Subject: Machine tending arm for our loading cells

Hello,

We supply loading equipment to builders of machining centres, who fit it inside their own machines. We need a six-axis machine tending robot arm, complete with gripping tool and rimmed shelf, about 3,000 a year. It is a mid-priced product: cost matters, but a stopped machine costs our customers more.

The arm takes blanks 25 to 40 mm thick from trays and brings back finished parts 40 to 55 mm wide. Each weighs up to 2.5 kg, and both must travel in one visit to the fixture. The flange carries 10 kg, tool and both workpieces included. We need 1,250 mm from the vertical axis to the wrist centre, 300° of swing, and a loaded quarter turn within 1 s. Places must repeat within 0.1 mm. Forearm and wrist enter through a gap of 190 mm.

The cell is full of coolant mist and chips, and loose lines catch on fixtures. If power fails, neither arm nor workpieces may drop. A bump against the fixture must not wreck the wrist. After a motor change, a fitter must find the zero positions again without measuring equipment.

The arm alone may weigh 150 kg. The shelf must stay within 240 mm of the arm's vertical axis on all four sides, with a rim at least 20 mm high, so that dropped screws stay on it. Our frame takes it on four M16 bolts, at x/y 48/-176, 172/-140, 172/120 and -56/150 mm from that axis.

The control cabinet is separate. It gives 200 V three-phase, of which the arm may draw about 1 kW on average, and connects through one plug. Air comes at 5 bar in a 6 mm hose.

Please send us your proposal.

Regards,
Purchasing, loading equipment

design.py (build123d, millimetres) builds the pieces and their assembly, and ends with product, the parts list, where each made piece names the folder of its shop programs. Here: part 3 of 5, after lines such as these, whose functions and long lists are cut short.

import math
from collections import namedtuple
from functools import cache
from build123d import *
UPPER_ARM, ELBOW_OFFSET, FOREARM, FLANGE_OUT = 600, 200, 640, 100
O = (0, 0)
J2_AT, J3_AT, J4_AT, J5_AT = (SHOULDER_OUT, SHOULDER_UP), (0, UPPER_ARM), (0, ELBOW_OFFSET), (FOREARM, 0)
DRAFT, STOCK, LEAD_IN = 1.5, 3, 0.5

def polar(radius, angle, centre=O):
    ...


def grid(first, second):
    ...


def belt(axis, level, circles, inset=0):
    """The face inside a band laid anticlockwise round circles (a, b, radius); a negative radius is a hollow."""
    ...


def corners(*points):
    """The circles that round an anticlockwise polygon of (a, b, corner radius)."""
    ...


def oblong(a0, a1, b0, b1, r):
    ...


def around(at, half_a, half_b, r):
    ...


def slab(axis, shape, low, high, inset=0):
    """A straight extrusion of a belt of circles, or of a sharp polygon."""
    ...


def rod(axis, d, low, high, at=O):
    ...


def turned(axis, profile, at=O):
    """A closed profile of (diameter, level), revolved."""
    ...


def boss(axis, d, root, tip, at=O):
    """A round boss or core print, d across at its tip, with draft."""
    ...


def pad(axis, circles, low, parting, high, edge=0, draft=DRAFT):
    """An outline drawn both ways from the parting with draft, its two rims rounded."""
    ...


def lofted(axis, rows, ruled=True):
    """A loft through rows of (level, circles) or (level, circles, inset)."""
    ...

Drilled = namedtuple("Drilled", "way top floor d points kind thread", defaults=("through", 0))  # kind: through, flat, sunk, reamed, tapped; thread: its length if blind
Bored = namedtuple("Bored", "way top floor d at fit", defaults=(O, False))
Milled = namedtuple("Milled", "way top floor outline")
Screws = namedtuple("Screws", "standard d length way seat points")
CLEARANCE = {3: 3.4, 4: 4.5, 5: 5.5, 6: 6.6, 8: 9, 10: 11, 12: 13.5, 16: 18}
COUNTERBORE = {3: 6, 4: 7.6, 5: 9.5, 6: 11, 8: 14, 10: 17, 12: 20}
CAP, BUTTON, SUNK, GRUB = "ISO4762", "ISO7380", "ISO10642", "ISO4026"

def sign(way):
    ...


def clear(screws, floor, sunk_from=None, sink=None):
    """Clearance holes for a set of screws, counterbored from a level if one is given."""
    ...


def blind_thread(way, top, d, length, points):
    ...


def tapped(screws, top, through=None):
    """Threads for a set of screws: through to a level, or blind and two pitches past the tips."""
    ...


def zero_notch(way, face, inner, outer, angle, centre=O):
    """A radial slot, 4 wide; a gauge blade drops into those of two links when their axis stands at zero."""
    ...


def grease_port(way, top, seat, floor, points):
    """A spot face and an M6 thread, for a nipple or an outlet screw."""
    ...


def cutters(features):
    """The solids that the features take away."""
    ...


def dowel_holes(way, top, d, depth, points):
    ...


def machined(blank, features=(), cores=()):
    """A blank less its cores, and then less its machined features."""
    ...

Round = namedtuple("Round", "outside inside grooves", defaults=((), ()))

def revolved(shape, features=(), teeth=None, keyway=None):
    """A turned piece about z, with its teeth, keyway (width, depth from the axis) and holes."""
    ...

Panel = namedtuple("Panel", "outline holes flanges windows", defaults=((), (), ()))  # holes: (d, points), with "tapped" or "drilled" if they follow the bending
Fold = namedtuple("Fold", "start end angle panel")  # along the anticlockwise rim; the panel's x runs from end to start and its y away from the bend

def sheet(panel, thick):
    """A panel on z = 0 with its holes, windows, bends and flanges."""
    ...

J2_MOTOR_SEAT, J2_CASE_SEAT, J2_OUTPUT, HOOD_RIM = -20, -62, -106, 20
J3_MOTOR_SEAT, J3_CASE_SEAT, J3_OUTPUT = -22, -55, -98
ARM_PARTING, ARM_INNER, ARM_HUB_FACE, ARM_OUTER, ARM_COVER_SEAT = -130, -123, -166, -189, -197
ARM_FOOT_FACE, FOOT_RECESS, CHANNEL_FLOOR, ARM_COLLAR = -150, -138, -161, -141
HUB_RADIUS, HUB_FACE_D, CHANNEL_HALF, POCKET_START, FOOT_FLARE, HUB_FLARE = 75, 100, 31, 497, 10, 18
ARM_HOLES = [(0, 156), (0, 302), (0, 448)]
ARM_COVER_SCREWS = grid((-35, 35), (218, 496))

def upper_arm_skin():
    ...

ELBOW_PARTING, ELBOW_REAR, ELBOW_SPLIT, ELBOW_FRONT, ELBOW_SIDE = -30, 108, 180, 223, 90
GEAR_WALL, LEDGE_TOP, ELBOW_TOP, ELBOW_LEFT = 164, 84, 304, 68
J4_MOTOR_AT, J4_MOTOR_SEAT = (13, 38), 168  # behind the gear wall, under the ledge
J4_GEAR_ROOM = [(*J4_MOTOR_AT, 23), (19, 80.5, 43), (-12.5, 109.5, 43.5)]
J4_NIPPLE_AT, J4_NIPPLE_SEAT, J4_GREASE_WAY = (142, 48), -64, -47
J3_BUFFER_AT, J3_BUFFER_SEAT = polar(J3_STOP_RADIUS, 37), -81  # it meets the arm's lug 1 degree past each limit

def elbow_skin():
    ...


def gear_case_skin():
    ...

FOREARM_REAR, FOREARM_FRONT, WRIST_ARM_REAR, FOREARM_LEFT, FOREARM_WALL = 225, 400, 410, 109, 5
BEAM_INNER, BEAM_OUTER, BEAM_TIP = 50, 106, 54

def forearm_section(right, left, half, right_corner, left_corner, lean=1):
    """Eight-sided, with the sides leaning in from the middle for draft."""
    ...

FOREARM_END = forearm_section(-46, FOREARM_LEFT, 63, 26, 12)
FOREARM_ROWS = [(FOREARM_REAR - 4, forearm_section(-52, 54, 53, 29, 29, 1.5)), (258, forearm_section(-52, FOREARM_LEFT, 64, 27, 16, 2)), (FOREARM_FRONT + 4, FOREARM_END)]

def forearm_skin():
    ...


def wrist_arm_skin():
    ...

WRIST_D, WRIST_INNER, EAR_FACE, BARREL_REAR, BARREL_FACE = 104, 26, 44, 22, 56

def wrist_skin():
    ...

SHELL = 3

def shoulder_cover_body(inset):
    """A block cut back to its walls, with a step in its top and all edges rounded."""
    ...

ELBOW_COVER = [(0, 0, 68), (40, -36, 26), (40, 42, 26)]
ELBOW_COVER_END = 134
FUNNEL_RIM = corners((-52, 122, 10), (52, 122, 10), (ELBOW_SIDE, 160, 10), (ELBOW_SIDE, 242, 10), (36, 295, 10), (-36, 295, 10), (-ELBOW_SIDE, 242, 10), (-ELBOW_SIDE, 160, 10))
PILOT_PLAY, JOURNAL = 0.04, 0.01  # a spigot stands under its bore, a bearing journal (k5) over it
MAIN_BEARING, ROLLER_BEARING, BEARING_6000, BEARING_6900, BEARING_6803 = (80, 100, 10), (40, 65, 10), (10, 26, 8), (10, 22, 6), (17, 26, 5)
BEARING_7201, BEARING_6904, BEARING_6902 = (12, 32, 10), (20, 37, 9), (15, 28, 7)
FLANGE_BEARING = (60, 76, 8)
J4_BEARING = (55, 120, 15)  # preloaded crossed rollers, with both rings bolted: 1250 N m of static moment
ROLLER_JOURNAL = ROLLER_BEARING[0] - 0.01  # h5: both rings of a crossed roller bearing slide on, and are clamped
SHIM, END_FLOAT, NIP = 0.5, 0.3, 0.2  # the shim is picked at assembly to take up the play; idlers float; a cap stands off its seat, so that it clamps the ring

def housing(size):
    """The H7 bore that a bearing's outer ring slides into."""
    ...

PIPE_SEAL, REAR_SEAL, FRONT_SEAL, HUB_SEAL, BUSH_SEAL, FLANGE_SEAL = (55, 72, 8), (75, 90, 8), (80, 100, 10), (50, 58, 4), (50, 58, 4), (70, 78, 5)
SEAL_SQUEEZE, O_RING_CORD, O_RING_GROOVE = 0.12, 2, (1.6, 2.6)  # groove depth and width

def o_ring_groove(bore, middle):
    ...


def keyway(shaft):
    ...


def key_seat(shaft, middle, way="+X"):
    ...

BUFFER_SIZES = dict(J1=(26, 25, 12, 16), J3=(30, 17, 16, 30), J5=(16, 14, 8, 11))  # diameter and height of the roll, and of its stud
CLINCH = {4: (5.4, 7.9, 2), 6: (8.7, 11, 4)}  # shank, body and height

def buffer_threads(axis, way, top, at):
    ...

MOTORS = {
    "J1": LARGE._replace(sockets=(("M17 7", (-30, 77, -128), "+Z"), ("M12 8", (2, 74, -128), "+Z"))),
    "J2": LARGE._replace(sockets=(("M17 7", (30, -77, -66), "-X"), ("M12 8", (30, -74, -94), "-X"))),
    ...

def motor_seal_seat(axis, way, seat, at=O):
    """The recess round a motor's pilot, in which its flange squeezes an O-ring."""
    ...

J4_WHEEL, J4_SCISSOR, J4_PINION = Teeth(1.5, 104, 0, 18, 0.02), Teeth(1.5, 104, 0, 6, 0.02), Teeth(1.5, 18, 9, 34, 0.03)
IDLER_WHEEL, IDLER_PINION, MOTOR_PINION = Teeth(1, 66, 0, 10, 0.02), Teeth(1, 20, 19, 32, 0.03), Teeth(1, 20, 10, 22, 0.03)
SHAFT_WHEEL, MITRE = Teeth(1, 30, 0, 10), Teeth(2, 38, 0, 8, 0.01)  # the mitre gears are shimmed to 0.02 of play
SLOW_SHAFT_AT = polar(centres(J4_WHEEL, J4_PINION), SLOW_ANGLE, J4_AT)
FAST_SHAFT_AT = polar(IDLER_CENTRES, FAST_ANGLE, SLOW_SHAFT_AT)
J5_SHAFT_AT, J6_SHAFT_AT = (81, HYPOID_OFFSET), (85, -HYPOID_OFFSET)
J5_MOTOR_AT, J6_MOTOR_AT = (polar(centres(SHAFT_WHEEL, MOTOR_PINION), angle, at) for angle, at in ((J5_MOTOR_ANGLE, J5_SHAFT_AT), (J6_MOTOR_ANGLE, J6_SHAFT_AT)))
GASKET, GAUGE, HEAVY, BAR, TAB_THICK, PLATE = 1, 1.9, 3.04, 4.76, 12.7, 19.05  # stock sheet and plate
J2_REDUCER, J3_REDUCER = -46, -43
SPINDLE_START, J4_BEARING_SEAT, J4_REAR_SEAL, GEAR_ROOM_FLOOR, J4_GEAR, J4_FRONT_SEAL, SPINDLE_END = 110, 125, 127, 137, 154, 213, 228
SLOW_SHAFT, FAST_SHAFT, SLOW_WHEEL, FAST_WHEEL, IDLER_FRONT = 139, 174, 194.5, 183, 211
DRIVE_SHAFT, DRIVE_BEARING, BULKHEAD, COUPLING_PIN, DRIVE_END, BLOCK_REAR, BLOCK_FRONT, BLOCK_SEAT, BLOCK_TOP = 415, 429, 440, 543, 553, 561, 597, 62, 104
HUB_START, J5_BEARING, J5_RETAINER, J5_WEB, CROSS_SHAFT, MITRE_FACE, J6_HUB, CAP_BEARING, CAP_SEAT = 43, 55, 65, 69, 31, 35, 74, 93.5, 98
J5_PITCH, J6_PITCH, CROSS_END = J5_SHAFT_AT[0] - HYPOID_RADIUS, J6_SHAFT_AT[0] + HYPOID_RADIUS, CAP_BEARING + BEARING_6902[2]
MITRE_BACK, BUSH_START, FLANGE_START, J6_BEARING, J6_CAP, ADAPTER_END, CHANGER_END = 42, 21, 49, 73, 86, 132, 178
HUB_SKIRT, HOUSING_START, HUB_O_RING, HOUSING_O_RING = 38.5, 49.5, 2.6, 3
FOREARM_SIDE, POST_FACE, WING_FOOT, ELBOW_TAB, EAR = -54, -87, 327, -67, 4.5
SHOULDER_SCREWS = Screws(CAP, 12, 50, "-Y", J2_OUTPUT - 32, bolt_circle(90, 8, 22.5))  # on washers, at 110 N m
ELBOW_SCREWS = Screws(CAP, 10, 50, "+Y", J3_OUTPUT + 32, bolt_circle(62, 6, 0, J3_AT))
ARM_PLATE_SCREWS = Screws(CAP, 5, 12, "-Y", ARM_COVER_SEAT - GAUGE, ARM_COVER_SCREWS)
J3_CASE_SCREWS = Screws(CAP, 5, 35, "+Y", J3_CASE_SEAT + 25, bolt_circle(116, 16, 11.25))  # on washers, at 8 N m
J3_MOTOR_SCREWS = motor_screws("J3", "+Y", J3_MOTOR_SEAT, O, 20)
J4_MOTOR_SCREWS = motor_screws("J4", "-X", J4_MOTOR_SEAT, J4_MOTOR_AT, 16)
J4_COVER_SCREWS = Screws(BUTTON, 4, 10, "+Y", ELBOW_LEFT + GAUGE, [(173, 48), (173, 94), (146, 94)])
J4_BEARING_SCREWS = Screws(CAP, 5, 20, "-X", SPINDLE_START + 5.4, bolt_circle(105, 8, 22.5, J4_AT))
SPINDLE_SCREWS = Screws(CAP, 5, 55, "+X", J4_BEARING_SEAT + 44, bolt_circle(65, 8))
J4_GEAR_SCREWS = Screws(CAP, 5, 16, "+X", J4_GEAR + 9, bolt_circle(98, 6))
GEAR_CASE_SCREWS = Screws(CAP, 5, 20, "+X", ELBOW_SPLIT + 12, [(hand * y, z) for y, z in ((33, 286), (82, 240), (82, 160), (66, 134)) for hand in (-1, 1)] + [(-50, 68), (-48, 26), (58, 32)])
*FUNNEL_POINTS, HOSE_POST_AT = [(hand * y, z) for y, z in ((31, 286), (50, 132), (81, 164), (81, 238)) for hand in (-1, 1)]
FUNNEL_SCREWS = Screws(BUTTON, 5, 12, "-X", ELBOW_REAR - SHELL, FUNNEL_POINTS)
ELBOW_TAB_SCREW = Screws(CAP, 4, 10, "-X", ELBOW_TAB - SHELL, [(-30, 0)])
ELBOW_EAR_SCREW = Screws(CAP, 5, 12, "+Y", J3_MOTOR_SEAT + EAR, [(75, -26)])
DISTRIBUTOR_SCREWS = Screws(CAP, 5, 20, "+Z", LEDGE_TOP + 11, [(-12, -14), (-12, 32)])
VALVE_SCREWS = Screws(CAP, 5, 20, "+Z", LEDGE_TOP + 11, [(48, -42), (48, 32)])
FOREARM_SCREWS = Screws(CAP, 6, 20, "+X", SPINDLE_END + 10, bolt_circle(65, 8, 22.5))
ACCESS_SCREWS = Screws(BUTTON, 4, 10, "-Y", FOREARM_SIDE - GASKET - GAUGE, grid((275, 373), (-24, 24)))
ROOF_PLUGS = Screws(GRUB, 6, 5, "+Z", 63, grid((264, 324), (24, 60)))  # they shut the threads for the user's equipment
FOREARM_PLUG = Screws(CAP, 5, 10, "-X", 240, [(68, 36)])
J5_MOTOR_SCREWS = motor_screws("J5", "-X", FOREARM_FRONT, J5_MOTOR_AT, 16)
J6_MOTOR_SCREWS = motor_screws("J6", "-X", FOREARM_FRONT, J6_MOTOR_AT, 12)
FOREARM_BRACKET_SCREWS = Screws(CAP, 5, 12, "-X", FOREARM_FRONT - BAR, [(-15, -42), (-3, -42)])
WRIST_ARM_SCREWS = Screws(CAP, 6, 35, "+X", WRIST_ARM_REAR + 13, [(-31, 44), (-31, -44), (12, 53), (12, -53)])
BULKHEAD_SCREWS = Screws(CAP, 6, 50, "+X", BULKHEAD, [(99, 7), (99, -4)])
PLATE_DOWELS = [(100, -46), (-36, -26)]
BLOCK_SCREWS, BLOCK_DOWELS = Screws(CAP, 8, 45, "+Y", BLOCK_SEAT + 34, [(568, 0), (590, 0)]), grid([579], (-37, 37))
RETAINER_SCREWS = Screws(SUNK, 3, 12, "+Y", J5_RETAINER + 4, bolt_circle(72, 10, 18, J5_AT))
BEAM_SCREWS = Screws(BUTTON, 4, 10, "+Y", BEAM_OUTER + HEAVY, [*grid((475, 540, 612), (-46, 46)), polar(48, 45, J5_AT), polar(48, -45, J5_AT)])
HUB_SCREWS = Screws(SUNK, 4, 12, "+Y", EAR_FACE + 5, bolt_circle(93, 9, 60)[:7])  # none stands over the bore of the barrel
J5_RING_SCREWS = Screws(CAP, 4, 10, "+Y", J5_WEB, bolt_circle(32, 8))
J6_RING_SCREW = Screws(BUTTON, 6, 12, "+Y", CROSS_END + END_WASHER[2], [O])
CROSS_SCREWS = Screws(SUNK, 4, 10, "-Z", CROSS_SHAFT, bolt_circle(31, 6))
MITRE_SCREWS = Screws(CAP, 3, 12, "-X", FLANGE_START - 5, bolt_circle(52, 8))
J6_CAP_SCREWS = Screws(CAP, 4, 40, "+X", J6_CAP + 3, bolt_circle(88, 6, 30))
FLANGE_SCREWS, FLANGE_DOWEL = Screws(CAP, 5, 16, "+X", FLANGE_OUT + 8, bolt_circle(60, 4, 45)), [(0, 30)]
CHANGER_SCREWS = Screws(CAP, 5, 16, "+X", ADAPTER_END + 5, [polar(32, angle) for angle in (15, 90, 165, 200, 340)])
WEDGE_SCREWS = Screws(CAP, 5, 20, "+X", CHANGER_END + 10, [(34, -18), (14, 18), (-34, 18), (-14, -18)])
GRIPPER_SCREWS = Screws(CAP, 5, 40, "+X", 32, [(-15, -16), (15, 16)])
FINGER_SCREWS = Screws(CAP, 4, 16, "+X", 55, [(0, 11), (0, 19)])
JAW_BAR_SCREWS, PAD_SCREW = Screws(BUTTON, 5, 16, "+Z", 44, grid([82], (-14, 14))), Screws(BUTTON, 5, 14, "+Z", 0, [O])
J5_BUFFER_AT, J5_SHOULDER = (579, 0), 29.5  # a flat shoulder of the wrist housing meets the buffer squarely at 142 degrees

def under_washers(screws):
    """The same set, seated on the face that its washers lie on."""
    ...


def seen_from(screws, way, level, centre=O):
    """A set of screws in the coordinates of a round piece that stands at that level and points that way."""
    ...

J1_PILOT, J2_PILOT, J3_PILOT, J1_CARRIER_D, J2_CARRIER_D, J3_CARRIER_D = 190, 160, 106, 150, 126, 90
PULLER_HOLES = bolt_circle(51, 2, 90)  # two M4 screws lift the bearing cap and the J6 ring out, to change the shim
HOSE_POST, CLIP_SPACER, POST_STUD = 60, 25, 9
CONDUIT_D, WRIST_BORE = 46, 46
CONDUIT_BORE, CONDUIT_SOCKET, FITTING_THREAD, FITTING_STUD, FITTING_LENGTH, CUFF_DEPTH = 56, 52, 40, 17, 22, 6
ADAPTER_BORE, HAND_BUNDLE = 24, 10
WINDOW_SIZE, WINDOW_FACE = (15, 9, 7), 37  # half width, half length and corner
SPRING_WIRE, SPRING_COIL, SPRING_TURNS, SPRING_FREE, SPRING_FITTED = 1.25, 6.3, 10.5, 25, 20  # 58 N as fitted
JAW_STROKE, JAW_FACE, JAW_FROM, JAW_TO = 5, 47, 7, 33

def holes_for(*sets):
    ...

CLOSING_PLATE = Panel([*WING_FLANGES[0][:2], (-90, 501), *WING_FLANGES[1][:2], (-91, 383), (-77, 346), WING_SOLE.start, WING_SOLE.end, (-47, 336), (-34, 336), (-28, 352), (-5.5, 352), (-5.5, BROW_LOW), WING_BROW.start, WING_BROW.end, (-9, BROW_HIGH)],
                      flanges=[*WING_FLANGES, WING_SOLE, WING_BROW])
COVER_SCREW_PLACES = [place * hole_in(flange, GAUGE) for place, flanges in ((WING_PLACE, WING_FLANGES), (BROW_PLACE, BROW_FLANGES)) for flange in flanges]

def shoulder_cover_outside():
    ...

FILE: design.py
def make_shoulder_cover():
    with BuildPart() as cover:
        add(shoulder_cover_outside())
        add(shoulder_cover_body(SHELL), mode=Mode.SUBTRACT)
        add([place * rod("Z", CLEARANCE[4], 0, 8) for place in COVER_SCREW_PLACES], mode=Mode.SUBTRACT)
    return cover.part


def make_closing_plate():
    return sheet(CLOSING_PLATE, GAUGE)


# ---------------------------------------------------------------- upper arm
ARM_CLIPS, HUB_ROOF = [(-17, 215), (-17, 480)], ARM_HUB_FACE + 10
POCKET_WALL, POCKET_SECTOR = 8, 100  # thickness and angle of the wall between the cable pocket and the hub's grease room
ARM_CUTS = [
    Bored("+Y", J2_OUTPUT + 5, J2_OUTPUT + 2, 146), Bored("+Y", J2_OUTPUT + 2, J2_OUTPUT, J2_CARRIER_D, fit=True),
    Bored("+Y", J3_OUTPUT + 5, J3_OUTPUT + 2, 2 * HUB_RADIUS + 2, J3_AT), Bored("+Y", J3_OUTPUT + 2, J3_OUTPUT, J3_CARRIER_D, J3_AT, True), *tapped(ELBOW_SCREWS, J3_OUTPUT),
    *clear(under_washers(SHOULDER_SCREWS), J2_OUTPUT, FOOT_RECESS - 1, 25), Milled("+Y", J2_OUTPUT + 5, ARM_PARTING - 12, oblong(-36, 36, -91, -69, 10)),  # the flat is where the gate stood
    Drilled("-Y", FOOT_RECESS - 1, FOOT_RECESS + 2, 20, [O], "flat"), Drilled("-Y", FOOT_RECESS + 2, J2_OUTPUT + 1, 6, [O], "tapped", 8),  # grease ways
    Drilled("-Y", ARM_HUB_FACE - 1, ARM_HUB_FACE + 2, 20, [J3_AT], "flat"), Drilled("-Y", ARM_HUB_FACE + 2, HUB_ROOF, 6, [J3_AT], "tapped"),
    Drilled("-Y", ARM_COVER_SEAT - 3, ARM_COVER_SEAT, 20, ARM_COVER_SCREWS, "flat"), *tapped(ARM_PLATE_SCREWS, ARM_COVER_SEAT),
    Drilled("-Y", CHANNEL_FLOOR, CHANNEL_FLOOR + 9, 6, ARM_CLIPS, "tapped"),
    zero_notch("+Y", -72, 101, 119, 90), zero_notch("+Y", J3_OUTPUT + 2, 60, 75, -90, J3_AT),
]
ARM_COVER = Panel(oblong(-43, 43, 198, 506, 8), holes_for(ARM_PLATE_SCREWS))


def upper_arm_prints():
    return [boss("Y", 36, ARM_COLLAR - 2, -92, at) for at in ARM_HOLES]


def upper_arm_cores():
    rows = ((68, 49, -140, -113), (140, 42, -154, -122), (215, 38, -154, -133), (478, 36, -154, -133), (490, 36, -154, -131))  # z, half width, outer and inner side
    with BuildPart() as core:
        add(lofted("Z", [(z, oblong(-half, half, outer, inner, 8)) for z, half, outer, inner in rows]))
        add([turned("Y", [(0, -110), (66, -110), (66, -132), (52, ARM_COLLAR), (0, ARM_COLLAR)], at) for at in ARM_HOLES], mode=Mode.SUBTRACT)  # a collar inside each core hole
        add(upper_arm_prints())
    with BuildPart() as hub:  # a grease room
        add(turned("Y", [(0, -50), (37, -50), (40, -124), (48, -128), (108, -128), (112, -134), (82, HUB_ROOF), (0, HUB_ROOF)], J3_AT))
        with BuildPart(mode=Mode.SUBTRACT):  # its wall round the end of the cable pocket
            add(slab("Y", [J3_AT, *[polar(HUB_FACE_D, hand * POCKET_SECTOR / 2 - 90, J3_AT) for hand in (-1, 1)]], ARM_HUB_FACE, J3_OUTPUT))
            add(rod("Y", HUB_FACE_D - 2 * POCKET_WALL, ARM_HUB_FACE, J3_OUTPUT, J3_AT), mode=Mode.SUBTRACT)
    return [core.part, hub.part]


def make_upper_arm():
    return machined(upper_arm_skin(), ARM_CUTS, upper_arm_cores())


def make_arm_cover():
    return sheet(ARM_COVER, GAUGE)


# ---------------------------------------------------------------- elbow
ELBOW_BRACKET_SCREWS = Screws(CAP, 5, 10, "-Y", -ELBOW_SIDE - HEAVY, [(135, 168), (135, 182)])
ELBOW_BRACKET = Panel([(132, 96), (146, 96), (168, 160), (168, 172), (145, 190), (124, 190), (124, 160), (132, 152), (132, 146)], holes_for(ELBOW_BRACKET_SCREWS),
                      [Fold((132, 146), (132, 96), 90, Panel([(0, 0), (50, 0), (50, 20), (0, 20)], [(CLINCH[6][0], [(10, 11)], "drilled")]))])
LEDGE_TIE, FUNNEL_GATE = (84, 24), (0, ELBOW_OFFSET + 88)
CASE_DOWELS, JACKING_HOLES = [(-60, 267), (54, 16)], [(60, 267), (-28, 14)]
J4_OUTLET_AT, J4_OUTLET_SEAT = (144, 0), 296
J3_OUTLETS, J3_OUTLET_SEAT = grid([-43], (-22, 0, 22)), -63
ELBOW_CUTS = [
    Milled("+X", ELBOW_SPLIT + 6, ELBOW_SPLIT, oblong(-100, 100, -8, 306, 26)),
    Bored("+X", ELBOW_SPLIT, SLOW_SHAFT + 8, 34, SLOW_SHAFT_AT), Bored("+X", SLOW_SHAFT + 8, SLOW_SHAFT, housing(BEARING_6000), SLOW_SHAFT_AT, True), Bored("+X", SLOW_SHAFT, SLOW_SHAFT - 1, 19, SLOW_SHAFT_AT),
    Bored("+X", ELBOW_SPLIT, FAST_SHAFT, housing(BEARING_6900), FAST_SHAFT_AT, True), Bored("+X", FAST_SHAFT, FAST_SHAFT - 1, 18, FAST_SHAFT_AT),
    *tapped(GEAR_CASE_SCREWS._replace(points=GEAR_CASE_SCREWS.points[:-1]), ELBOW_SPLIT), Drilled("+X", ELBOW_SPLIT, GEAR_WALL, 5, [GEAR_CASE_SCREWS.points[-1], *J4_MOTOR_SCREWS.points], "tapped"),
    Bored("+X", ELBOW_SPLIT, GEAR_WALL - 1, MOTORS["J4"].pilot, J4_MOTOR_AT, True), Milled("+Y", ELBOW_LEFT + 1, -18, oblong(J4_MOTOR_SEAT - 24, J4_MOTOR_SEAT, -12, 79, 10)), *tapped(J4_COVER_SCREWS, ELBOW_LEFT),
    *dowel_holes("+X", ELBOW_SPLIT, 5, 6.5, CASE_DOWELS),
    Milled("-X", ELBOW_REAR - 6, ELBOW_REAR, oblong(-102, 102, 118, 308, 10)), *tapped(FUNNEL_SCREWS, ELBOW_REAR), blind_thread("-X", ELBOW_REAR, 6, POST_STUD + 2, [HOSE_POST_AT]),
    Drilled("-X", ELBOW_REAR, ELBOW_REAR + 1.5, 11, [FUNNEL_GATE], "flat"),
    Bored("-X", ELBOW_REAR, J4_BEARING_SEAT, housing(J4_BEARING), J4_AT, True), Bored("-X", J4_BEARING_SEAT, J4_REAR_SEAL - 1, 93, J4_AT), *tapped(J4_BEARING_SCREWS, J4_BEARING_SEAT, GEAR_ROOM_FLOOR),
    Bored("-X", J4_REAR_SEAL - 1, J4_REAR_SEAL + REAR_SEAL[2], REAR_SEAL[1], J4_AT, True), Bored("-X", J4_REAR_SEAL + REAR_SEAL[2], GEAR_ROOM_FLOOR + 1, 84, J4_AT),
    Milled("-X", ELBOW_TAB - 6, ELBOW_TAB, oblong(-50, -10, -34, 34, 10)), *tapped(ELBOW_TAB_SCREW, ELBOW_TAB), *grease_port("-X", ELBOW_TAB - 3, J3_OUTLET_SEAT, -44, J3_OUTLETS),
    Milled("+Y", J3_MOTOR_SEAT + 4, J3_MOTOR_SEAT, oblong(-76, 90, -74, 70, 10)), motor_seal_seat("J3", "+Y", J3_MOTOR_SEAT), Bored("+Y", J3_MOTOR_SEAT - O_RING_GROOVE[0], J3_REDUCER, MOTORS["J3"].pilot, fit=True),
    *tapped(J3_MOTOR_SCREWS, J3_MOTOR_SEAT), *clear(under_washers(J3_CASE_SCREWS), J3_CASE_SEAT, J3_MOTOR_SEAT, 11), *tapped(ELBOW_EAR_SCREW, J3_MOTOR_SEAT),
    Milled("+Y", 46, -10, oblong(-52, 101, LEDGE_TOP, LEDGE_TOP + 22, 10)),
    Milled("-Y", J3_CASE_SEAT - 4, -9, oblong(-52, 101, LEDGE_TOP, LEDGE_TOP + 22, 10)),
    Bored("-Y", J3_CASE_SEAT - 4, J3_CASE_SEAT, 132), Bored("-Y", J3_CASE_SEAT, J3_REDUCER + 1, J3_PILOT, fit=True),
    Bored("-Y", J3_BUFFER_SEAT - 3, J3_BUFFER_SEAT, 42, J3_BUFFER_AT), buffer_threads("J3", "-Y", J3_BUFFER_SEAT, J3_BUFFER_AT),
    *grease_port("-Y", J4_NIPPLE_SEAT - 2, J4_NIPPLE_SEAT, J4_GREASE_WAY + 2, [J4_NIPPLE_AT]), Drilled("+X", ELBOW_SPLIT, J4_NIPPLE_AT[0] - 4, 6, [(J4_GREASE_WAY, J4_NIPPLE_AT[1])], "flat"),
    Milled("-Y", -ELBOW_SIDE - 3, -ELBOW_SIDE, oblong(96, 192, 146, 256, 10)), *tapped(ELBOW_BRACKET_SCREWS._replace(points=ELBOW_BRACKET_SCREWS.points + grid([124], (204, 218, 232))), -ELBOW_SIDE),
    *grease_port("+Z", ELBOW_TOP + 1, J4_OUTLET_SEAT, 280, [J4_OUTLET_AT]), zero_notch("-Y", J3_CASE_SEAT, 65.5, 72, -90),
    Drilled("+Z", LEDGE_TOP, 72, 5, [*DISTRIBUTOR_SCREWS.points, VALVE_SCREWS.points[1], LEDGE_TIE], "tapped"), *tapped(VALVE_SCREWS._replace(points=VALVE_SCREWS.points[:1]), LEDGE_TOP),
]


def elbow_prints():
    return [pad("Y", oblong(ELBOW_SPLIT + 2, 222, 84, 290, 4), -90, ELBOW_PARTING, 90), pad("Y", oblong(76, ELBOW_REAR - 1, 138, 262, 4), -62, ELBOW_PARTING, 60, draft=1.2), boss("Y", 72, -40, 0), boss("Y", 97, J3_REDUCER - 2, -80)]

def elbow_cores():
    with BuildPart() as gear_room:
        add(turned("X", [(0, 100), (113, 100), (112, J4_BEARING_SEAT - STOCK), (82, J4_BEARING_SEAT - STOCK), (78, GEAR_ROOM_FLOOR), (154, GEAR_ROOM_FLOOR), (164, 142), (166, 190), (0, 190)], J4_AT))
        add(slab("X", corners((-46, 90, 10), (-4, 90, 8), (10, 104, 8), (54, 102, 10), (52, 150, 10), (-52, 150, 10)), 144, 190))
        add(rod("X", 40, 130, SLOW_SHAFT + 8, SLOW_SHAFT_AT), mode=Mode.SUBTRACT)
        add(elbow_prints()[:2])
    return [gear_room.part, machined([rod("Y", 74, -50, -36), *elbow_prints()[2:]])]


def make_elbow_housing():
    return machined(elbow_skin(), ELBOW_CUTS, elbow_cores())


# Liquid sealant closes the machined joints of gear case, motor plate, wrist cover and the three small motors
GEAR_CASE_CUTS = [
    Milled("-X", ELBOW_SPLIT - 4, ELBOW_SPLIT, oblong(-100, 100, -8, 306, 26)),
    Bored("-X", 196, J4_FRONT_SEAL + 1, 94, J4_AT),
    *[cut for at, size in ((SLOW_SHAFT_AT, BEARING_6000), (FAST_SHAFT_AT, BEARING_6900)) for cut in (Bored("-X", IDLER_FRONT, IDLER_FRONT + size[2] + END_FLOAT, housing(size), at, True), Bored("-X", IDLER_FRONT + size[2], IDLER_FRONT + size[2] + 0.8, 18, at))],
    Milled("-X", ELBOW_SPLIT - 4, 195, oblong(ELBOW_SIDE + 0.4, 114, 140, 260, 10)),  # takes the gate off
    Drilled("-X", ELBOW_SPLIT, GEAR_CASE_SCREWS.seat, CLEARANCE[5], GEAR_CASE_SCREWS.points), *dowel_holes("-X", ELBOW_SPLIT, 5, 6.5, CASE_DOWELS),
    Bored("+X", ELBOW_FRONT + 3, ELBOW_FRONT, 124, J4_AT), Bored("+X", ELBOW_FRONT, J4_FRONT_SEAL, FRONT_SEAL[1], J4_AT, True), Drilled("+X", 195, GEAR_CASE_SCREWS.seat, 11, GEAR_CASE_SCREWS.points, "flat"),
    Drilled("-X", ELBOW_SPLIT, 194, 5, JACKING_HOLES, "tapped"), zero_notch("+X", ELBOW_FRONT, 55, 62, 90, J4_AT),
    Milled("-X", ELBOW_SPLIT, ELBOW_SPLIT + 3, [(y, J4_NIPPLE_AT[1], 4) for y in (J4_GREASE_WAY, 0)]),  # grease way
]


def gear_case_prints():
    return [pad("X", [(8, 70, 56), (*J4_AT, 72)], 150, ELBOW_SPLIT - STOCK, ELBOW_SPLIT - STOCK), boss("X", 85, 200, 245, J4_AT)]


def gear_case_cores():
    room = [(y, z, r - 5.5) for y, z, r in J4_GEAR_ROOM]
    return [machined([pad("X", room, 172, 172, IDLER_FRONT, 2), turned("X", [(0, 172), (140, 172), (136, 187), (96, 198), (88, 202), (0, 202)], J4_AT), *gear_case_prints()])]


def make_gear_case():
    return machined(gear_case_skin(), GEAR_CASE_CUTS, gear_case_cores())


SPINDLE = Round([(J4_BEARING[0] - 0.01, J4_BEARING[2]), (REAR_SEAL[0], 30), (116, 37.9), (110 - PILOT_PLAY, 44), (86 - PILOT_PLAY, 56), (FRONT_SEAL[0], 118)], [(50, 118)])
SPINDLE_CUTS = [Drilled("-Z", 30, 44, 5, J4_GEAR_SCREWS.points, "tapped"), *tapped(seen_from(FOREARM_SCREWS, "+X", SPINDLE_START), 118),
                Drilled("+Z", 118, SPINDLE_SCREWS.seat - SPINDLE_START, COUNTERBORE[5], SPINDLE_SCREWS.points, "flat"), Drilled("-Z", J4_BEARING[2], SPINDLE_SCREWS.seat - SPINDLE_START, CLEARANCE[5], SPINDLE_SCREWS.points)]
SPINDLE_GEAR, SCISSOR_GEAR = Round([(159, 18)], [(86, 9), (136, 18)]), Round([(159, J4_SCISSOR.end)], [(110, J4_SCISSOR.end)])
SPRING_RADIUS, SPRING_ANGLES = 65, (0, 90, 180, 270)  # four springs set the scissor gear against the spindle gear with 15 N m, which takes the play out of the last stage of J4


def spring_pockets(way, face, through):
    """Half of each spring lies in each gear, which presses on one end of it; a pin in the hole holds the teeth in line while they are meshed."""
    low, high = sorted((sign(way) * (SPRING_FITTED / 2 + 0.6), -sign(way) * (SPRING_FREE - SPRING_FITTED / 2 + 1)))
    pocket = oblong(SPRING_RADIUS - 4, SPRING_RADIUS + 4, low, high, 2)
    return [*[Milled(way, face, face - sign(way) * 3.9, [(*tuple(Vector(x, y).rotate(Axis.Z, angle))[:2], r) for x, y, r in pocket]) for angle in SPRING_ANGLES], Drilled(way, face, through, 2.5, [polar(62, 45)])]


SPINDLE_GEAR_CUTS, SCISSOR_GEAR_CUTS = [Drilled("-Z", 0, 9, CLEARANCE[5], J4_GEAR_SCREWS.points), *spring_pockets("-Z", 0, 9)], spring_pockets("+Z", J4_SCISSOR.end, 0)
WHEEL_SEAT = 12.02
SLOW_PINION_SHAFT = Round([(10 + JOURNAL, 8), (14, 9), (30, J4_PINION.end), (16, SLOW_WHEEL - SLOW_SHAFT), (WHEEL_SEAT, 68), (11.9, 72), (10 + JOURNAL, 80)])
SLOW_KEY_AT, FAST_KEY_AT = SLOW_WHEEL + 5.5 - SLOW_SHAFT, FAST_WHEEL + 4.5 - FAST_SHAFT
SLOW_PINION_CUTS = [key_seat(12, SLOW_KEY_AT)]
FAST_PINION_SHAFT = Round([(10 + JOURNAL, 6), (WHEEL_SEAT, IDLER_PINION.start), (22, IDLER_PINION.end), (13, 37), (10 + JOURNAL, 43)])
FAST_PINION_CUTS = [key_seat(12, FAST_KEY_AT)]
IDLER_BLANK = Round([(68, 10)], [(12, 10)])
MOTOR_PINION_BLANK, MOTOR_PINION_START = Round([(17, 10), (22, 22)], [(9, 22)]), 4
MOTOR_PINION_CUTS = [Drilled("-X", -8.5, -3.5, 4, [(0, 5)], "tapped")]
J4_INNER_RING_CUTS = [Drilled("+Z", J4_BEARING[2], 0, SPINDLE_SCREWS.d, SPINDLE_SCREWS.points, "tapped")]
J4_OUTER_RING_CUTS = clear(seen_from(J4_BEARING_SCREWS, "+X", SPINDLE_START, J4_AT), J4_BEARING[2], 0)


def make_j4_spindle():
    return revolved(SPINDLE, SPINDLE_CUTS)


def make_spindle_gear():
    return revolved(SPINDLE_GEAR, SPINDLE_GEAR_CUTS, J4_WHEEL)


def make_scissor_gear():
    return revolved(SCISSOR_GEAR, SCISSOR_GEAR_CUTS, J4_SCISSOR)


def make_slow_pinion_shaft():
    return revolved(SLOW_PINION_SHAFT, SLOW_PINION_CUTS, J4_PINION)


def make_fast_pinion_shaft():
    return revolved(FAST_PINION_SHAFT, FAST_PINION_CUTS, IDLER_PINION)


def make_idler_wheel():
    return revolved(IDLER_BLANK, (), IDLER_WHEEL, keyway(12))


def make_motor_pinion():
    return revolved(MOTOR_PINION_BLANK, MOTOR_PINION_CUTS, MOTOR_PINION, keyway(9))


def make_elbow_bracket():
    return sheet(ELBOW_BRACKET, HEAVY)


J4_COVER = Panel([(70, 6), (J4_MOTOR_SEAT - 2, 6), (J4_MOTOR_SEAT - 2, 16), (ELBOW_SPLIT - 1, 16), (ELBOW_SPLIT - 1, 108), (128, 108), (108, 66), (74, 66), (70, 62)], holes_for(J4_COVER_SCREWS),
                 [Fold((70, 6), (J4_MOTOR_SEAT - 2, 6), 90, Panel([(0, 0), (96, 0), (96, 83), (0, 83)]))])


def make_j4_motor_cover():
    return sheet(J4_COVER, GAUGE)


def funnel_bell(inset):
    """The ring that stands on the funnel's plate, revolved about J4."""
    section = belt("Z", 0, corners((ELBOW_REAR + 12, 23, 4), (ELBOW_REAR + 12, 96, 4), (86, 52, 14), (86, 29, 11)), inset)
    return Pos(0, 0, ELBOW_OFFSET) * Solid.revolve(section, 360, Axis.X)


def funnel_outside():
    with BuildPart() as funnel:
        add(pad("X", FUNNEL_RIM, ELBOW_REAR - SHELL, ELBOW_REAR, ELBOW_REAR))
        add(rod("X", 80, 90, 120, J4_AT), mode=Mode.SUBTRACT)
        add(funnel_bell(0))
        fillet([e for e in funnel.edges().filter_by(GeomType.CIRCLE).filter_by_position(Axis.X, ELBOW_REAR - SHELL - 0.1, ELBOW_REAR - SHELL + 0.1) if e.radius > 60], SHELL)
        add([turned("X", [(d - 4, x + 3), (d - 1.5, x), (d + 1.5, x), (d + 4, x + 3)], J4_AT) for d, x in ((92, 85), (112, 87.8))])  # rings round the mouth
        split(bisect_by=Plane.YZ.offset(ELBOW_REAR), keep=Keep.BOTTOM)
        add(cutters([*clear(FUNNEL_SCREWS, ELBOW_REAR), Drilled("-X", FUNNEL_SCREWS.seat, ELBOW_REAR, 12.5, [HOSE_POST_AT])]), mode=Mode.SUBTRACT)
    return funnel.part


def make_funnel_cover():
    return machined(funnel_outside(), cores=[funnel_bell(SHELL)])


def elbow_cover_room():
    return pad("Y", [(x, z, r - SHELL) for x, z, r in ELBOW_COVER], J3_MOTOR_SEAT, J3_MOTOR_SEAT, ELBOW_COVER_END - SHELL, 14 - SHELL, 1.2)


def elbow_cover_notch():
    """The slot that passes over the plugs of the J3 motor and the end of the J4 motor."""
    return slab("X", corners((-40, -20, 4), (101, -16, 6), (101, 42, 6), (46, 44, 4), (44, 80, 4), (-40, 80, 4)), 42, 74)


def elbow_cover_outside():
    (y, z), (ear_x, ear_z) = ELBOW_TAB_SCREW.points[0], ELBOW_EAR_SCREW.points[0]
    with BuildPart() as cover:
        add(pad("Y", ELBOW_COVER, J3_MOTOR_SEAT, J3_MOTOR_SEAT, ELBOW_COVER_END, 14, 1.2))
        add(pad("Y", oblong(56, ear_x + 8, ear_z - 8, ear_z + 8, 5), J3_MOTOR_SEAT, J3_MOTOR_SEAT, J3_MOTOR_SEAT + EAR))
        add(slab("X", corners((y - 7, z - 6, 3), (J3_MOTOR_SEAT, z - 8, 3), (-14, z - 7, 3), (-14, z + 7, 3), (J3_MOTOR_SEAT, z + 8, 3), (y - 7, z + 6, 3)), ELBOW_TAB - SHELL, ELBOW_TAB))
        add(cutters([*clear(ELBOW_EAR_SCREW, J3_MOTOR_SEAT)]), mode=Mode.SUBTRACT)
    return cover.part


def make_elbow_cover():
    return machined(elbow_cover_outside(), clear(ELBOW_TAB_SCREW, ELBOW_TAB), [elbow_cover_room(), elbow_cover_notch()])


# ---------------------------------------------------------------- forearm
CORE_HOLE_AT, CORE_CAP, CORE_CAP_SEAT = (70, 0), (28, 7), 249  # a sealing cap shuts the core hole in the shoulder
FOREARM_CUTS = [
    Milled("-X", FOREARM_REAR - 3, FOREARM_REAR, oblong(-64, 72, -64, 64, 26)), Bored("-X", FOREARM_REAR, SPINDLE_END, FRONT_SEAL[0] + PILOT_PLAY, fit=True), Bored("-X", SPINDLE_END, 243, 50),
    Drilled("-X", SPINDLE_END, FOREARM_SCREWS.seat, CLEARANCE[6], FOREARM_SCREWS.points), Bored("-X", FOREARM_REAR, CORE_CAP_SEAT, CORE_CAP[0], CORE_HOLE_AT, True),
    Milled("+X", FOREARM_FRONT + 4, FOREARM_FRONT, oblong(-56, 115, -73, 73, 26)), Drilled("+X", 244, FOREARM_SCREWS.seat, 14, FOREARM_SCREWS.points, "flat"),
    *tapped(WRIST_ARM_SCREWS._replace(points=WRIST_ARM_SCREWS.points + BULKHEAD_SCREWS.points), FOREARM_FRONT), *dowel_holes("+X", FOREARM_FRONT, 5, 7.5, PLATE_DOWELS),
    Milled("-Y", FOREARM_SIDE - 3, FOREARM_SIDE, oblong(254, 394, -44, 44, 26)), *tapped(ACCESS_SCREWS, FOREARM_SIDE, -40),
    *tapped(ROOF_PLUGS, 64.5, 57), Drilled("-X", FOREARM_REAR, FOREARM_PLUG.seat, 11, FOREARM_PLUG.points, "flat"), *tapped(FOREARM_PLUG, FOREARM_PLUG.seat, CORE_CAP_SEAT + STOCK), zero_notch("-X", FOREARM_REAR, 46, 57, 90),
]


def forearm_prints():
    return [turned("X", [(0, 194), (44, 195), (44, 245), (0, 245)]), lofted("X", [(FOREARM_FRONT + STOCK, FOREARM_END, FOREARM_WALL), (440, FOREARM_END, FOREARM_WALL)]),
            pad("Z", oblong(284, 364, -80, -30, 4), -20, 0, 20, 3), turned("X", [(0, 199), (22, 200), (22, 262), (0, 262)], CORE_HOLE_AT)]


def forearm_cores():
    with BuildPart() as core:
        add(lofted("X", [(240, forearm_section(-52, 76, 58, 28, 24), FOREARM_WALL), (261, FOREARM_ROWS[1][1], FOREARM_WALL), (FOREARM_FRONT + STOCK, FOREARM_END, FOREARM_WALL)]))
        for y, z in WRIST_ARM_SCREWS.points + PLATE_DOWELS:  # bosses
            outward = (0, math.copysign(14, z)) if abs(z) > 50 else (math.copysign(14, y), z / 4)
            shape = oblong(93.5, 115, -70, 14, 6) if y > 90 else [(y, z, 6.5), (y + outward[0], z + outward[1], 10)]  # the left one runs on to a riser
            add(slab("X", shape, 378, FOREARM_FRONT + STOCK), mode=Mode.SUBTRACT)
        add(slab("X", [(*CORE_HOLE_AT, 20), (*FOREARM_PLUG.points[0], 8)], 230, CORE_CAP_SEAT + STOCK), mode=Mode.SUBTRACT)
        add(forearm_prints())
    return [core.part]


def make_forearm():
    return machined(forearm_skin(), FOREARM_CUTS, forearm_cores())


ACCESS_COVER = Panel(oblong(268, 380, -31, 31, 5), holes_for(ACCESS_SCREWS))
ACCESS_GASKET = ACCESS_COVER._replace(windows=[oblong(284, 364, -20, 20, 4)])
MOTOR_PLATE_CUTS = [
    Bored("-X", FOREARM_FRONT, WRIST_ARM_REAR, FITTING_THREAD + 0.5), Bored("-X", FOREARM_FRONT, FOREARM_FRONT + 3.5, MOTORS["J5"].pilot, J5_MOTOR_AT, True), Bored("-X", FOREARM_FRONT, FOREARM_FRONT + 3.5, MOTORS["J6"].pilot, J6_MOTOR_AT, True),
    *[Bored("-X", FOREARM_FRONT + 3.5, WRIST_ARM_REAR, 24, at) for at in (J5_MOTOR_AT, J6_MOTOR_AT)],
    *tapped(FOREARM_BRACKET_SCREWS, FOREARM_FRONT, WRIST_ARM_REAR), *tapped(J5_MOTOR_SCREWS, FOREARM_FRONT, WRIST_ARM_REAR), *tapped(J6_MOTOR_SCREWS, FOREARM_FRONT, WRIST_ARM_REAR),
    Drilled("-X", FOREARM_FRONT, WRIST_ARM_REAR, CLEARANCE[6], WRIST_ARM_SCREWS.points + BULKHEAD_SCREWS.points), Drilled("-X", FOREARM_FRONT, WRIST_ARM_REAR, 5, PLATE_DOWELS, "reamed"),
]
# It carries two clips, one above the other, which hold the motor lines and the tool lines where they leave J4.
FOREARM_BRACKET = Panel([(-19, -49), (4, -49), (4, -33), (-22, -33), (-22, -46)], [(CLEARANCE[5], FOREARM_BRACKET_SCREWS.points, "drilled")],
                        [Fold((4, -33), (-22, -33), -90, Panel([(0, 0), (26, 0), (26, 122), (23, 125), (3, 125), (0, 122)], [(6, [(7, 117)], "tapped")]))])


def make_forearm_bracket():
    return sheet(FOREARM_BRACKET, BAR)


def make_access_gasket():
    return sheet(ACCESS_GASKET, GASKET)


def make_core_cap():
    d, depth = CORE_CAP
    return machined(turned("Z", [(0, 0), (d, 0), (d, depth - 1), (d - 1, depth), (d - 4, depth), (d - 4, 2), (0, 2)]))


def make_access_cover():
    return sheet(ACCESS_COVER, GAUGE)


def make_motor_plate():
    return machined(slab("X", FOREARM_END, FOREARM_FRONT, WRIST_ARM_REAR), MOTOR_PLATE_CUTS)


# Grease goes in at the spur gears, and passes the pinion block and both hypoid sets on its way to the beam's tip.
BEAM_NIPPLE_AT, BEAM_NIPPLE_SEAT, BEAM_OUTLET_AT, BEAM_OUTLET_SEAT, CAP_D = (420, J6_SHAFT_AT[0]), -60, (83, 0), FOREARM + BEAM_TIP - 2, 84
WRIST_ARM_CUTS = [
    Milled("+Y", FOREARM_LEFT + 2, BEAM_OUTER, oblong(BULKHEAD - 8, 710, -92, 92, 26)),
    Milled("+Y", BEAM_OUTER, BLOCK_SEAT, oblong(BLOCK_REAR - 7, BLOCK_FRONT + 6, -44, 44, 7)), Milled("+Y", BEAM_OUTER, 70, oblong(BULKHEAD, BULKHEAD + 24, -42, 42, 7)),
    Bored("+Y", BEAM_OUTER, CAP_SEAT, CAP_D, J5_AT, True), Bored("+Y", CAP_SEAT, J5_RETAINER - NIP, 81, J5_AT), Bored("+Y", J5_RETAINER - NIP, J5_BEARING, housing(ROLLER_BEARING), J5_AT, True), Bored("+Y", J5_BEARING, BEAM_INNER - 1, 56, J5_AT),
    *tapped(BLOCK_SCREWS, BLOCK_SEAT, BEAM_INNER), *dowel_holes("+Y", BLOCK_SEAT, 6, 7.5, BLOCK_DOWELS), *tapped(BEAM_SCREWS, BEAM_OUTER),
    Milled("-Y", BEAM_INNER - 7, BEAM_INNER, oblong(540, 716, -78, 78, 26)), Bored("-Y", BEAM_INNER, BEAM_INNER + HUB_SEAL[2], HUB_SEAL[1], J5_AT, True),
    Drilled("-Y", BEAM_INNER, BLOCK_SEAT, BUFFER_SIZES["J5"][2], [J5_BUFFER_AT], "tapped"), zero_notch("-Y", BEAM_INNER, 48, 63, 120, J5_AT),
    *grease_port("-Z", -64, BEAM_NIPPLE_SEAT, -39, [BEAM_NIPPLE_AT]), *grease_port("+X", BEAM_OUTLET_SEAT + 3, BEAM_OUTLET_SEAT, FOREARM + 39, [BEAM_OUTLET_AT]),
    Milled("-X", WRIST_ARM_REAR - 5, WRIST_ARM_REAR, oblong(-56, 115, -73, 73, 26)),
    *[cut for at in (J5_SHAFT_AT, J6_SHAFT_AT) for cut in (Bored("-X", DRIVE_BEARING - 1, DRIVE_BEARING + 6, housing(BEARING_6803), at, True), Bored("-X", DRIVE_BEARING + 6, BULKHEAD + 6, 22, at))],
    Drilled("-X", WRIST_ARM_REAR, WRIST_ARM_SCREWS.seat, CLEARANCE[6], WRIST_ARM_SCREWS.points), Drilled("-X", WRIST_ARM_REAR, BULKHEAD, CLEARANCE[6], BULKHEAD_SCREWS.points),
    *dowel_holes("-X", WRIST_ARM_REAR, 5, 7.5, PLATE_DOWELS), Drilled("+X", 464, WRIST_ARM_SCREWS.seat, 22, WRIST_ARM_SCREWS.points, "flat"),
]
RETAINER_THREADS = tapped(RETAINER_SCREWS, J5_RETAINER - NIP)
BEAM_COVER = Panel([(BULKHEAD - 1, -46, 6), (*J5_AT, BEAM_TIP - 1), (BULKHEAD - 1, 46, 6)], holes_for(BEAM_SCREWS))


def wrist_arm_prints():
    return [pad("Z", oblong(438, 686, BEAM_OUTER + 1.5, 135, 4), -42, 0, 42, draft=1.1)]


def wrist_arm_cores():
    rooms = [[(*motor, 14), (*shaft, 18)] for motor, shaft in ((J5_MOTOR_AT, J5_SHAFT_AT), (J6_MOTOR_AT, J6_SHAFT_AT))] + [[(68, z, 20) for z in (-20, 20)]]
    rear = [*[slab("X", room, 400, DRIVE_BEARING - 1) for room in rooms], rod("X", CONDUIT_BORE, 400, 470), *[slab("X", [(25, hand * 35, 7), (33, hand * 43, 7)], 400, 440) for hand in (-1, 1)],
            pad("Z", oblong(376, WRIST_ARM_REAR - 2.5, -34, 106, 4), -53, 0, 53, draft=1.1), turned("X", [(0, 460), (CONDUIT_BORE, 460), (CONDUIT_BORE, 490), (0, 491)])]
    return [machined(rear), machined([slab("Y", oblong(443, 600, -40, 40, 8), 66, 114), slab("Y", [(590, -28, 8), (*J5_AT, 38), (590, 28, 8)], 66, 114), slab("Y", oblong(462, 548, -38, 38, 10), 54, 70), rod("Y", 50, 30, 70, J5_AT), *wrist_arm_prints()])]


def make_wrist_arm():
    return machined(wrist_arm_skin(), WRIST_ARM_CUTS + RETAINER_THREADS, wrist_arm_cores())


def make_wrist_cover():
    return sheet(BEAM_COVER, HEAVY)


DRIVE_SHAFT_BLANK = Round([(32, 10), (19.5, 14), (BEARING_6803[0] + JOURNAL, 19), (15, DRIVE_END - DRIVE_SHAFT)])  # its bearing floats, so the pin carries torque alone
DRIVE_SHAFT_CUTS = [*dowel_holes("+Z", DRIVE_END - DRIVE_SHAFT, 10, 21, [O]), Drilled("+X", 7.5, -7.5, 3, [(0, COUPLING_PIN - DRIVE_SHAFT)])]
PINION_BLOCK, BLOCK_SHOULDERS = oblong(BLOCK_REAR, BLOCK_FRONT, -43, 43, 2), (BLOCK_REAR + BEARING_7201[2], BLOCK_FRONT - BEARING_7201[2])
PINION_BLOCK_CUTS = [
    Milled("+Y", BLOCK_TOP, BLOCK_SCREWS.seat, [(x, 0, 7) for x in (BLOCK_REAR - 1, BLOCK_FRONT + 1)]), *clear(BLOCK_SCREWS, BLOCK_SEAT), *dowel_holes("-Y", BLOCK_SEAT, 6, 7.5, BLOCK_DOWELS),
    *[cut for at in (J5_SHAFT_AT, J6_SHAFT_AT) for cut in (Bored("+X", BLOCK_FRONT, BLOCK_SHOULDERS[1], housing(BEARING_7201), at, True), Bored("+X", BLOCK_SHOULDERS[1], BLOCK_SHOULDERS[0] - 1, 26, at),
                                                           Bored("-X", BLOCK_REAR, BLOCK_SHOULDERS[0], housing(BEARING_7201), at, True))],
]
# A pinion's nut clamps its two inner rings on the spacer and a shim, which is picked for 300 N of preload, back to back.
PINION_SPACER = Round(*[[(d, BLOCK_SHOULDERS[1] - BLOCK_SHOULDERS[0] - SHIM)] for d in (17, 12.1)])
CAP_START = CAP_BEARING - 1.6  # the cross shaft has 0.1 of end play
BEARING_CAP = Round([(35, CAP_SEAT - CAP_START), (CAP_D - 0.02, BEAM_OUTER - CAP_START)], [(25, 1.5), (housing(BEARING_6902), BEAM_OUTER - CAP_START)])
BEARING_CAP_CUTS = [Drilled("+Z", BEAM_OUTER - CAP_START, CAP_SEAT - CAP_START, 4, PULLER_HOLES, "tapped")]
BEARING_RETAINER = Round([(80.5, 4)], [(57, 4)])
BEARING_RETAINER_CUTS = clear(seen_from(RETAINER_SCREWS, "+Y", J5_RETAINER, J5_AT), 0)


def make_drive_shaft():
    return revolved(DRIVE_SHAFT_BLANK, DRIVE_SHAFT_CUTS, SHAFT_WHEEL)


def make_pinion_block():
    return machined(slab("Y", PINION_BLOCK, BLOCK_SEAT, BLOCK_TOP), PINION_BLOCK_CUTS)


def make_pinion_spacer():
    return revolved(PINION_SPACER)


def make_bearing_cap():
    return revolved(BEARING_CAP, BEARING_CAP_CUTS)


def make_bearing_retainer():
    return revolved(BEARING_RETAINER, BEARING_RETAINER_CUTS)


# ---------------------------------------------------------------- wrist
EAR_POCKET, BARREL_POCKET, POCKET_FLOOR, FLANGE_HOUSING_D = 84, 80, 30, 98
WRIST_NIPPLE_AT, WRIST_OUTLET_AT, WRIST_PORT_SEAT = (39, -12), (39, 12), 49
WRIST_CUTS = [
    Milled("+Y", EAR_FACE + 5, EAR_FACE, oblong(-62, 70, -62, 62, 26)), Bored("+Y", EAR_FACE, POCKET_FLOOR, EAR_POCKET, fit=True), *tapped(HUB_SCREWS, EAR_FACE),
    Milled("+X", BARREL_FACE + 5, BARREL_FACE, oblong(-64, 58, -64, 64, 26)), Bored("+X", BARREL_FACE, POCKET_FLOOR, BARREL_POCKET, fit=True), Bored("+X", POCKET_FLOOR, 20, CONDUIT_SOCKET, fit=True), *tapped(J6_CAP_SCREWS, BARREL_FACE),
    *grease_port("+Z", 55, WRIST_PORT_SEAT, 35, [WRIST_NIPPLE_AT]), *grease_port("-Z", -55, -WRIST_PORT_SEAT, -35, [WRIST_OUTLET_AT]), zero_notch("+Y", EAR_FACE, 50, 55, 120),
    *[Milled("+Y", EAR_FACE, 34, oblong(33, 70, *sorted((hand * J5_SHOULDER, hand * 60)), 7)) for hand in (-1, 1)],
]
# The bush lines the hollow as far as the mitre gear's seal, and takes the conduit's cuff.
WRIST_BUSH = Round([(CONDUIT_SOCKET + 0.05, POCKET_FLOOR - BUSH_START), (56, 11), (BUSH_SEAL[0], 19)], [(WRIST_BORE, 19)])
WRIST_HUB = Round([(d, y - HUB_SKIRT) for d, y in ((EAR_POCKET - PILOT_PLAY, EAR_FACE), (WRIST_D, HUB_SCREWS.seat), (HUB_SEAL[0], 54), (47, J5_BEARING), (ROLLER_JOURNAL, J5_RETAINER - NIP), (23.98, 68.5))],
                  [(d, y - HUB_SKIRT) for d, y in ((77, HUB_START), (housing(BEARING_6904), 52), (31, 53), (20.5, 68.5))], [o_ring_groove(EAR_POCKET, HUB_O_RING)])
WRIST_HUB_CUTS = [*clear(seen_from(HUB_SCREWS, "+Y", HUB_SKIRT), EAR_FACE - HUB_SKIRT), *tapped(seen_from(J5_RING_SCREWS, "+Y", HUB_SKIRT), J5_RETAINER - NIP - HUB_SKIRT)]
# The keyed ring gear and the cap bearing slide on by hand (h5), and the end screw clamps them against the shaft's shoulder, so no force passes balls or teeth.
CROSS_LENGTH, CROSS_KEY_AT = CROSS_END - 0.5 - CROSS_SHAFT, 83
CROSS_SHAFT_BLANK = Round([(42, 4), (BEARING_6904[0] + JOURNAL, 21), (19.5, J6_HUB - SHIM - CROSS_SHAFT), (16.99, 61.5), (BEARING_6902[0] - 0.01, CROSS_LENGTH)])
CROSS_SHAFT_CUTS = [*[key_seat(17, CROSS_KEY_AT - CROSS_SHAFT, way) for way in ("+X", "-X")], *tapped(seen_from(J6_RING_SCREW, "+Y", CROSS_SHAFT), CROSS_LENGTH), *clear(CROSS_SCREWS._replace(seat=0), 4)]
HOUSING_LENGTH, CAP_SPIGOT, FLANGE_LENGTH = J6_CAP - NIP - HOUSING_START, J6_CAP - J6_BEARING - FLANGE_BEARING[2], FLANGE_OUT - FLANGE_START
FLANGE_HOUSING = Round([(BARREL_POCKET - PILOT_PLAY, BARREL_FACE - HOUSING_START), (FLANGE_HOUSING_D, HOUSING_LENGTH)],
                       [(71, J6_BEARING - HOUSING_START), (housing(FLANGE_BEARING), J6_CAP - O_RING_GROOVE[0] - HOUSING_START), (FLANGE_BEARING[1] + 2 * O_RING_GROOVE[1], HOUSING_LENGTH)], [o_ring_groove(BARREL_POCKET, HOUSING_O_RING)])
FLANGE_HOUSING_CUTS = [Drilled("+Z", HOUSING_LENGTH, BARREL_FACE - HOUSING_START, CLEARANCE[4], J6_CAP_SCREWS.points)]
FLANGE_CAP = Round([(FLANGE_BEARING[1] - PILOT_PLAY, CAP_SPIGOT), (FLANGE_HOUSING_D, CAP_SPIGOT + 9)], [(71, CAP_SPIGOT + 9 - FLANGE_SEAL[2]), (FLANGE_SEAL[1], CAP_SPIGOT + 9)])
FLANGE_CAP_CUTS = [*clear(seen_from(J6_CAP_SCREWS, "+X", J6_CAP - CAP_SPIGOT), CAP_SPIGOT, CAP_SPIGOT + 9), zero_notch("+Z", CAP_SPIGOT + 9, 43, 50, 0)]
TOOL_FLANGE = Round([(d, x - FLANGE_START) for d, x in ((FLANGE_BEARING[0] - 0.01, J6_CAP - CAP_SPIGOT), (67, J6_CAP - CAP_SPIGOT + 1.5), (FLANGE_SEAL[0], FLANGE_OUT))], [(WRIST_BORE, FLANGE_LENGTH)])
TOOL_FLANGE_CUTS = [*tapped(seen_from(FLANGE_SCREWS, "+X", FLANGE_START), FLANGE_LENGTH), *dowel_holes("+Z", FLANGE_LENGTH, 5, 6.5, FLANGE_DOWEL), *tapped(seen_from(MITRE_SCREWS, "+X", FLANGE_START), 0),
                    zero_notch("+Z", FLANGE_LENGTH, 29, 36, 0)]


def wrist_cores():
    return [machined([turned("X", [(0, 4), (38, 5), (46, BARREL_REAR - 2), (46, POCKET_FLOOR + 2.5), (BARREL_POCKET - 6, POCKET_FLOOR + 2.5), (BARREL_POCKET - 6, 90), (0, 91)])])]


def make_wrist_housing():
    return machined(wrist_skin(), WRIST_CUTS, wrist_cores())


def make_wrist_bush():
    return revolved(WRIST_BUSH)


def make_wrist_hub():
    return revolved(WRIST_HUB, WRIST_HUB_CUTS)


def make_cross_shaft():
    return revolved(CROSS_SHAFT_BLANK, CROSS_SHAFT_CUTS)


def make_flange_housing():
    return revolved(FLANGE_HOUSING, FLANGE_HOUSING_CUTS)


def make_flange_cap():
    return revolved(FLANGE_CAP, FLANGE_CAP_CUTS)


def make_tool_flange():
    return revolved(TOOL_FLANGE, TOOL_FLANGE_CUTS)


# ---------------------------------------------------------------- double gripper
ADAPTER_START, HOSE_WINDOW = FLANGE_OUT - 4, 114
ADAPTER_LENGTH = ADAPTER_END - ADAPTER_START

TOOL_ADAPTER = Round([(78, ADAPTER_LENGTH)], [(FLANGE_SEAL[0] + PILOT_PLAY, 4), (WRIST_BORE, ADAPTER_LENGTH - 4), (ADAPTER_BORE, ADAPTER_LENGTH)])
TOOL_ADAPTER_CUTS = [*clear(seen_from(FLANGE_SCREWS, "+X", ADAPTER_START), 4, ADAPTER_LENGTH), *tapped(seen_from(CHANGER_SCREWS, "+X", ADAPTER_START), ADAPTER_LENGTH), *dowel_holes("-Z", 4, 5, 6.5, FLANGE_DOWEL),
                     Milled("-Y", -39, -15, around((0, HOSE_WINDOW - ADAPTER_START), *WINDOW_SIZE))]
WEDGE_TIP, WEDGE_HALF, GRIPPER_SPLAY = 230, 28, 45
WEDGE_SECTION = [(CHANGER_END, -46), (186, -46), (WEDGE_TIP, -2), (WEDGE_TIP, 2), (186, 46), (CHANGER_END, 46)]
GRIPPER_PLACES = [Rot(turn, 0, 0) * Pos(205, 27, 0) * Rot(0, 0, GRIPPER_SPLAY) for turn in (0, 180)]
WEDGE_CUTS, GRIPPER_SEAT_CUTS = clear(WEDGE_SCREWS, CHANGER_END, WEDGE_TIP), tapped(GRIPPER_SCREWS, 0)
# The first gripper has long bars, whose pads take sawn blanks 25 to 40 thick; the second takes finished parts 40 to 55 wide.
# Tooling and two workpieces of 2.5 kg are the 10 kg that the flange carries.
PAD_D, PAD_HEIGHT, FINGER_THICK, FINGER_TIP, FINGER_HALF = 12, 12, 7.94, 90, 25
FINGER_INSIDE = JAW_BAR_SCREWS.seat - FINGER_THICK
FINGER_SIDE = corners((JAW_FACE, JAW_FROM, 1), (55, JAW_FROM, 1), (55, 26, 2), (64, FINGER_INSIDE, 5), (FINGER_TIP, FINGER_INSIDE, 1), (FINGER_TIP, JAW_BAR_SCREWS.seat, 2), (JAW_FACE, JAW_BAR_SCREWS.seat, 6))
FINGER_CUTS = [Drilled("-X", JAW_FACE, FINGER_SCREWS.seat, CLEARANCE[4], FINGER_SCREWS.points), *clear(JAW_BAR_SCREWS, FINGER_INSIDE)]
JAW_BAR_FROM, JAW_BAR_WIDTH, JAW_BAR_HALF, JAW_BAR_PADS = 72, 44.45, 75, grid([104], (-50, 50))
JAW_BAR_CUTS = [*tapped(JAW_BAR_SCREWS, FINGER_INSIDE, FINGER_INSIDE - FINGER_THICK), Drilled("+Z", FINGER_INSIDE, FINGER_INSIDE - FINGER_THICK, CLEARANCE[PAD_SCREW.d], JAW_BAR_PADS)]
PAD_SEAT, PAD_FACE = -FINGER_THICK, -FINGER_THICK - PAD_HEIGHT  # from under the head of the pad's screw
PAD_CUTS = tapped(PAD_SCREW, PAD_SEAT, PAD_FACE + 4)


def make_tool_adapter():
    return revolved(TOOL_ADAPTER, TOOL_ADAPTER_CUTS)
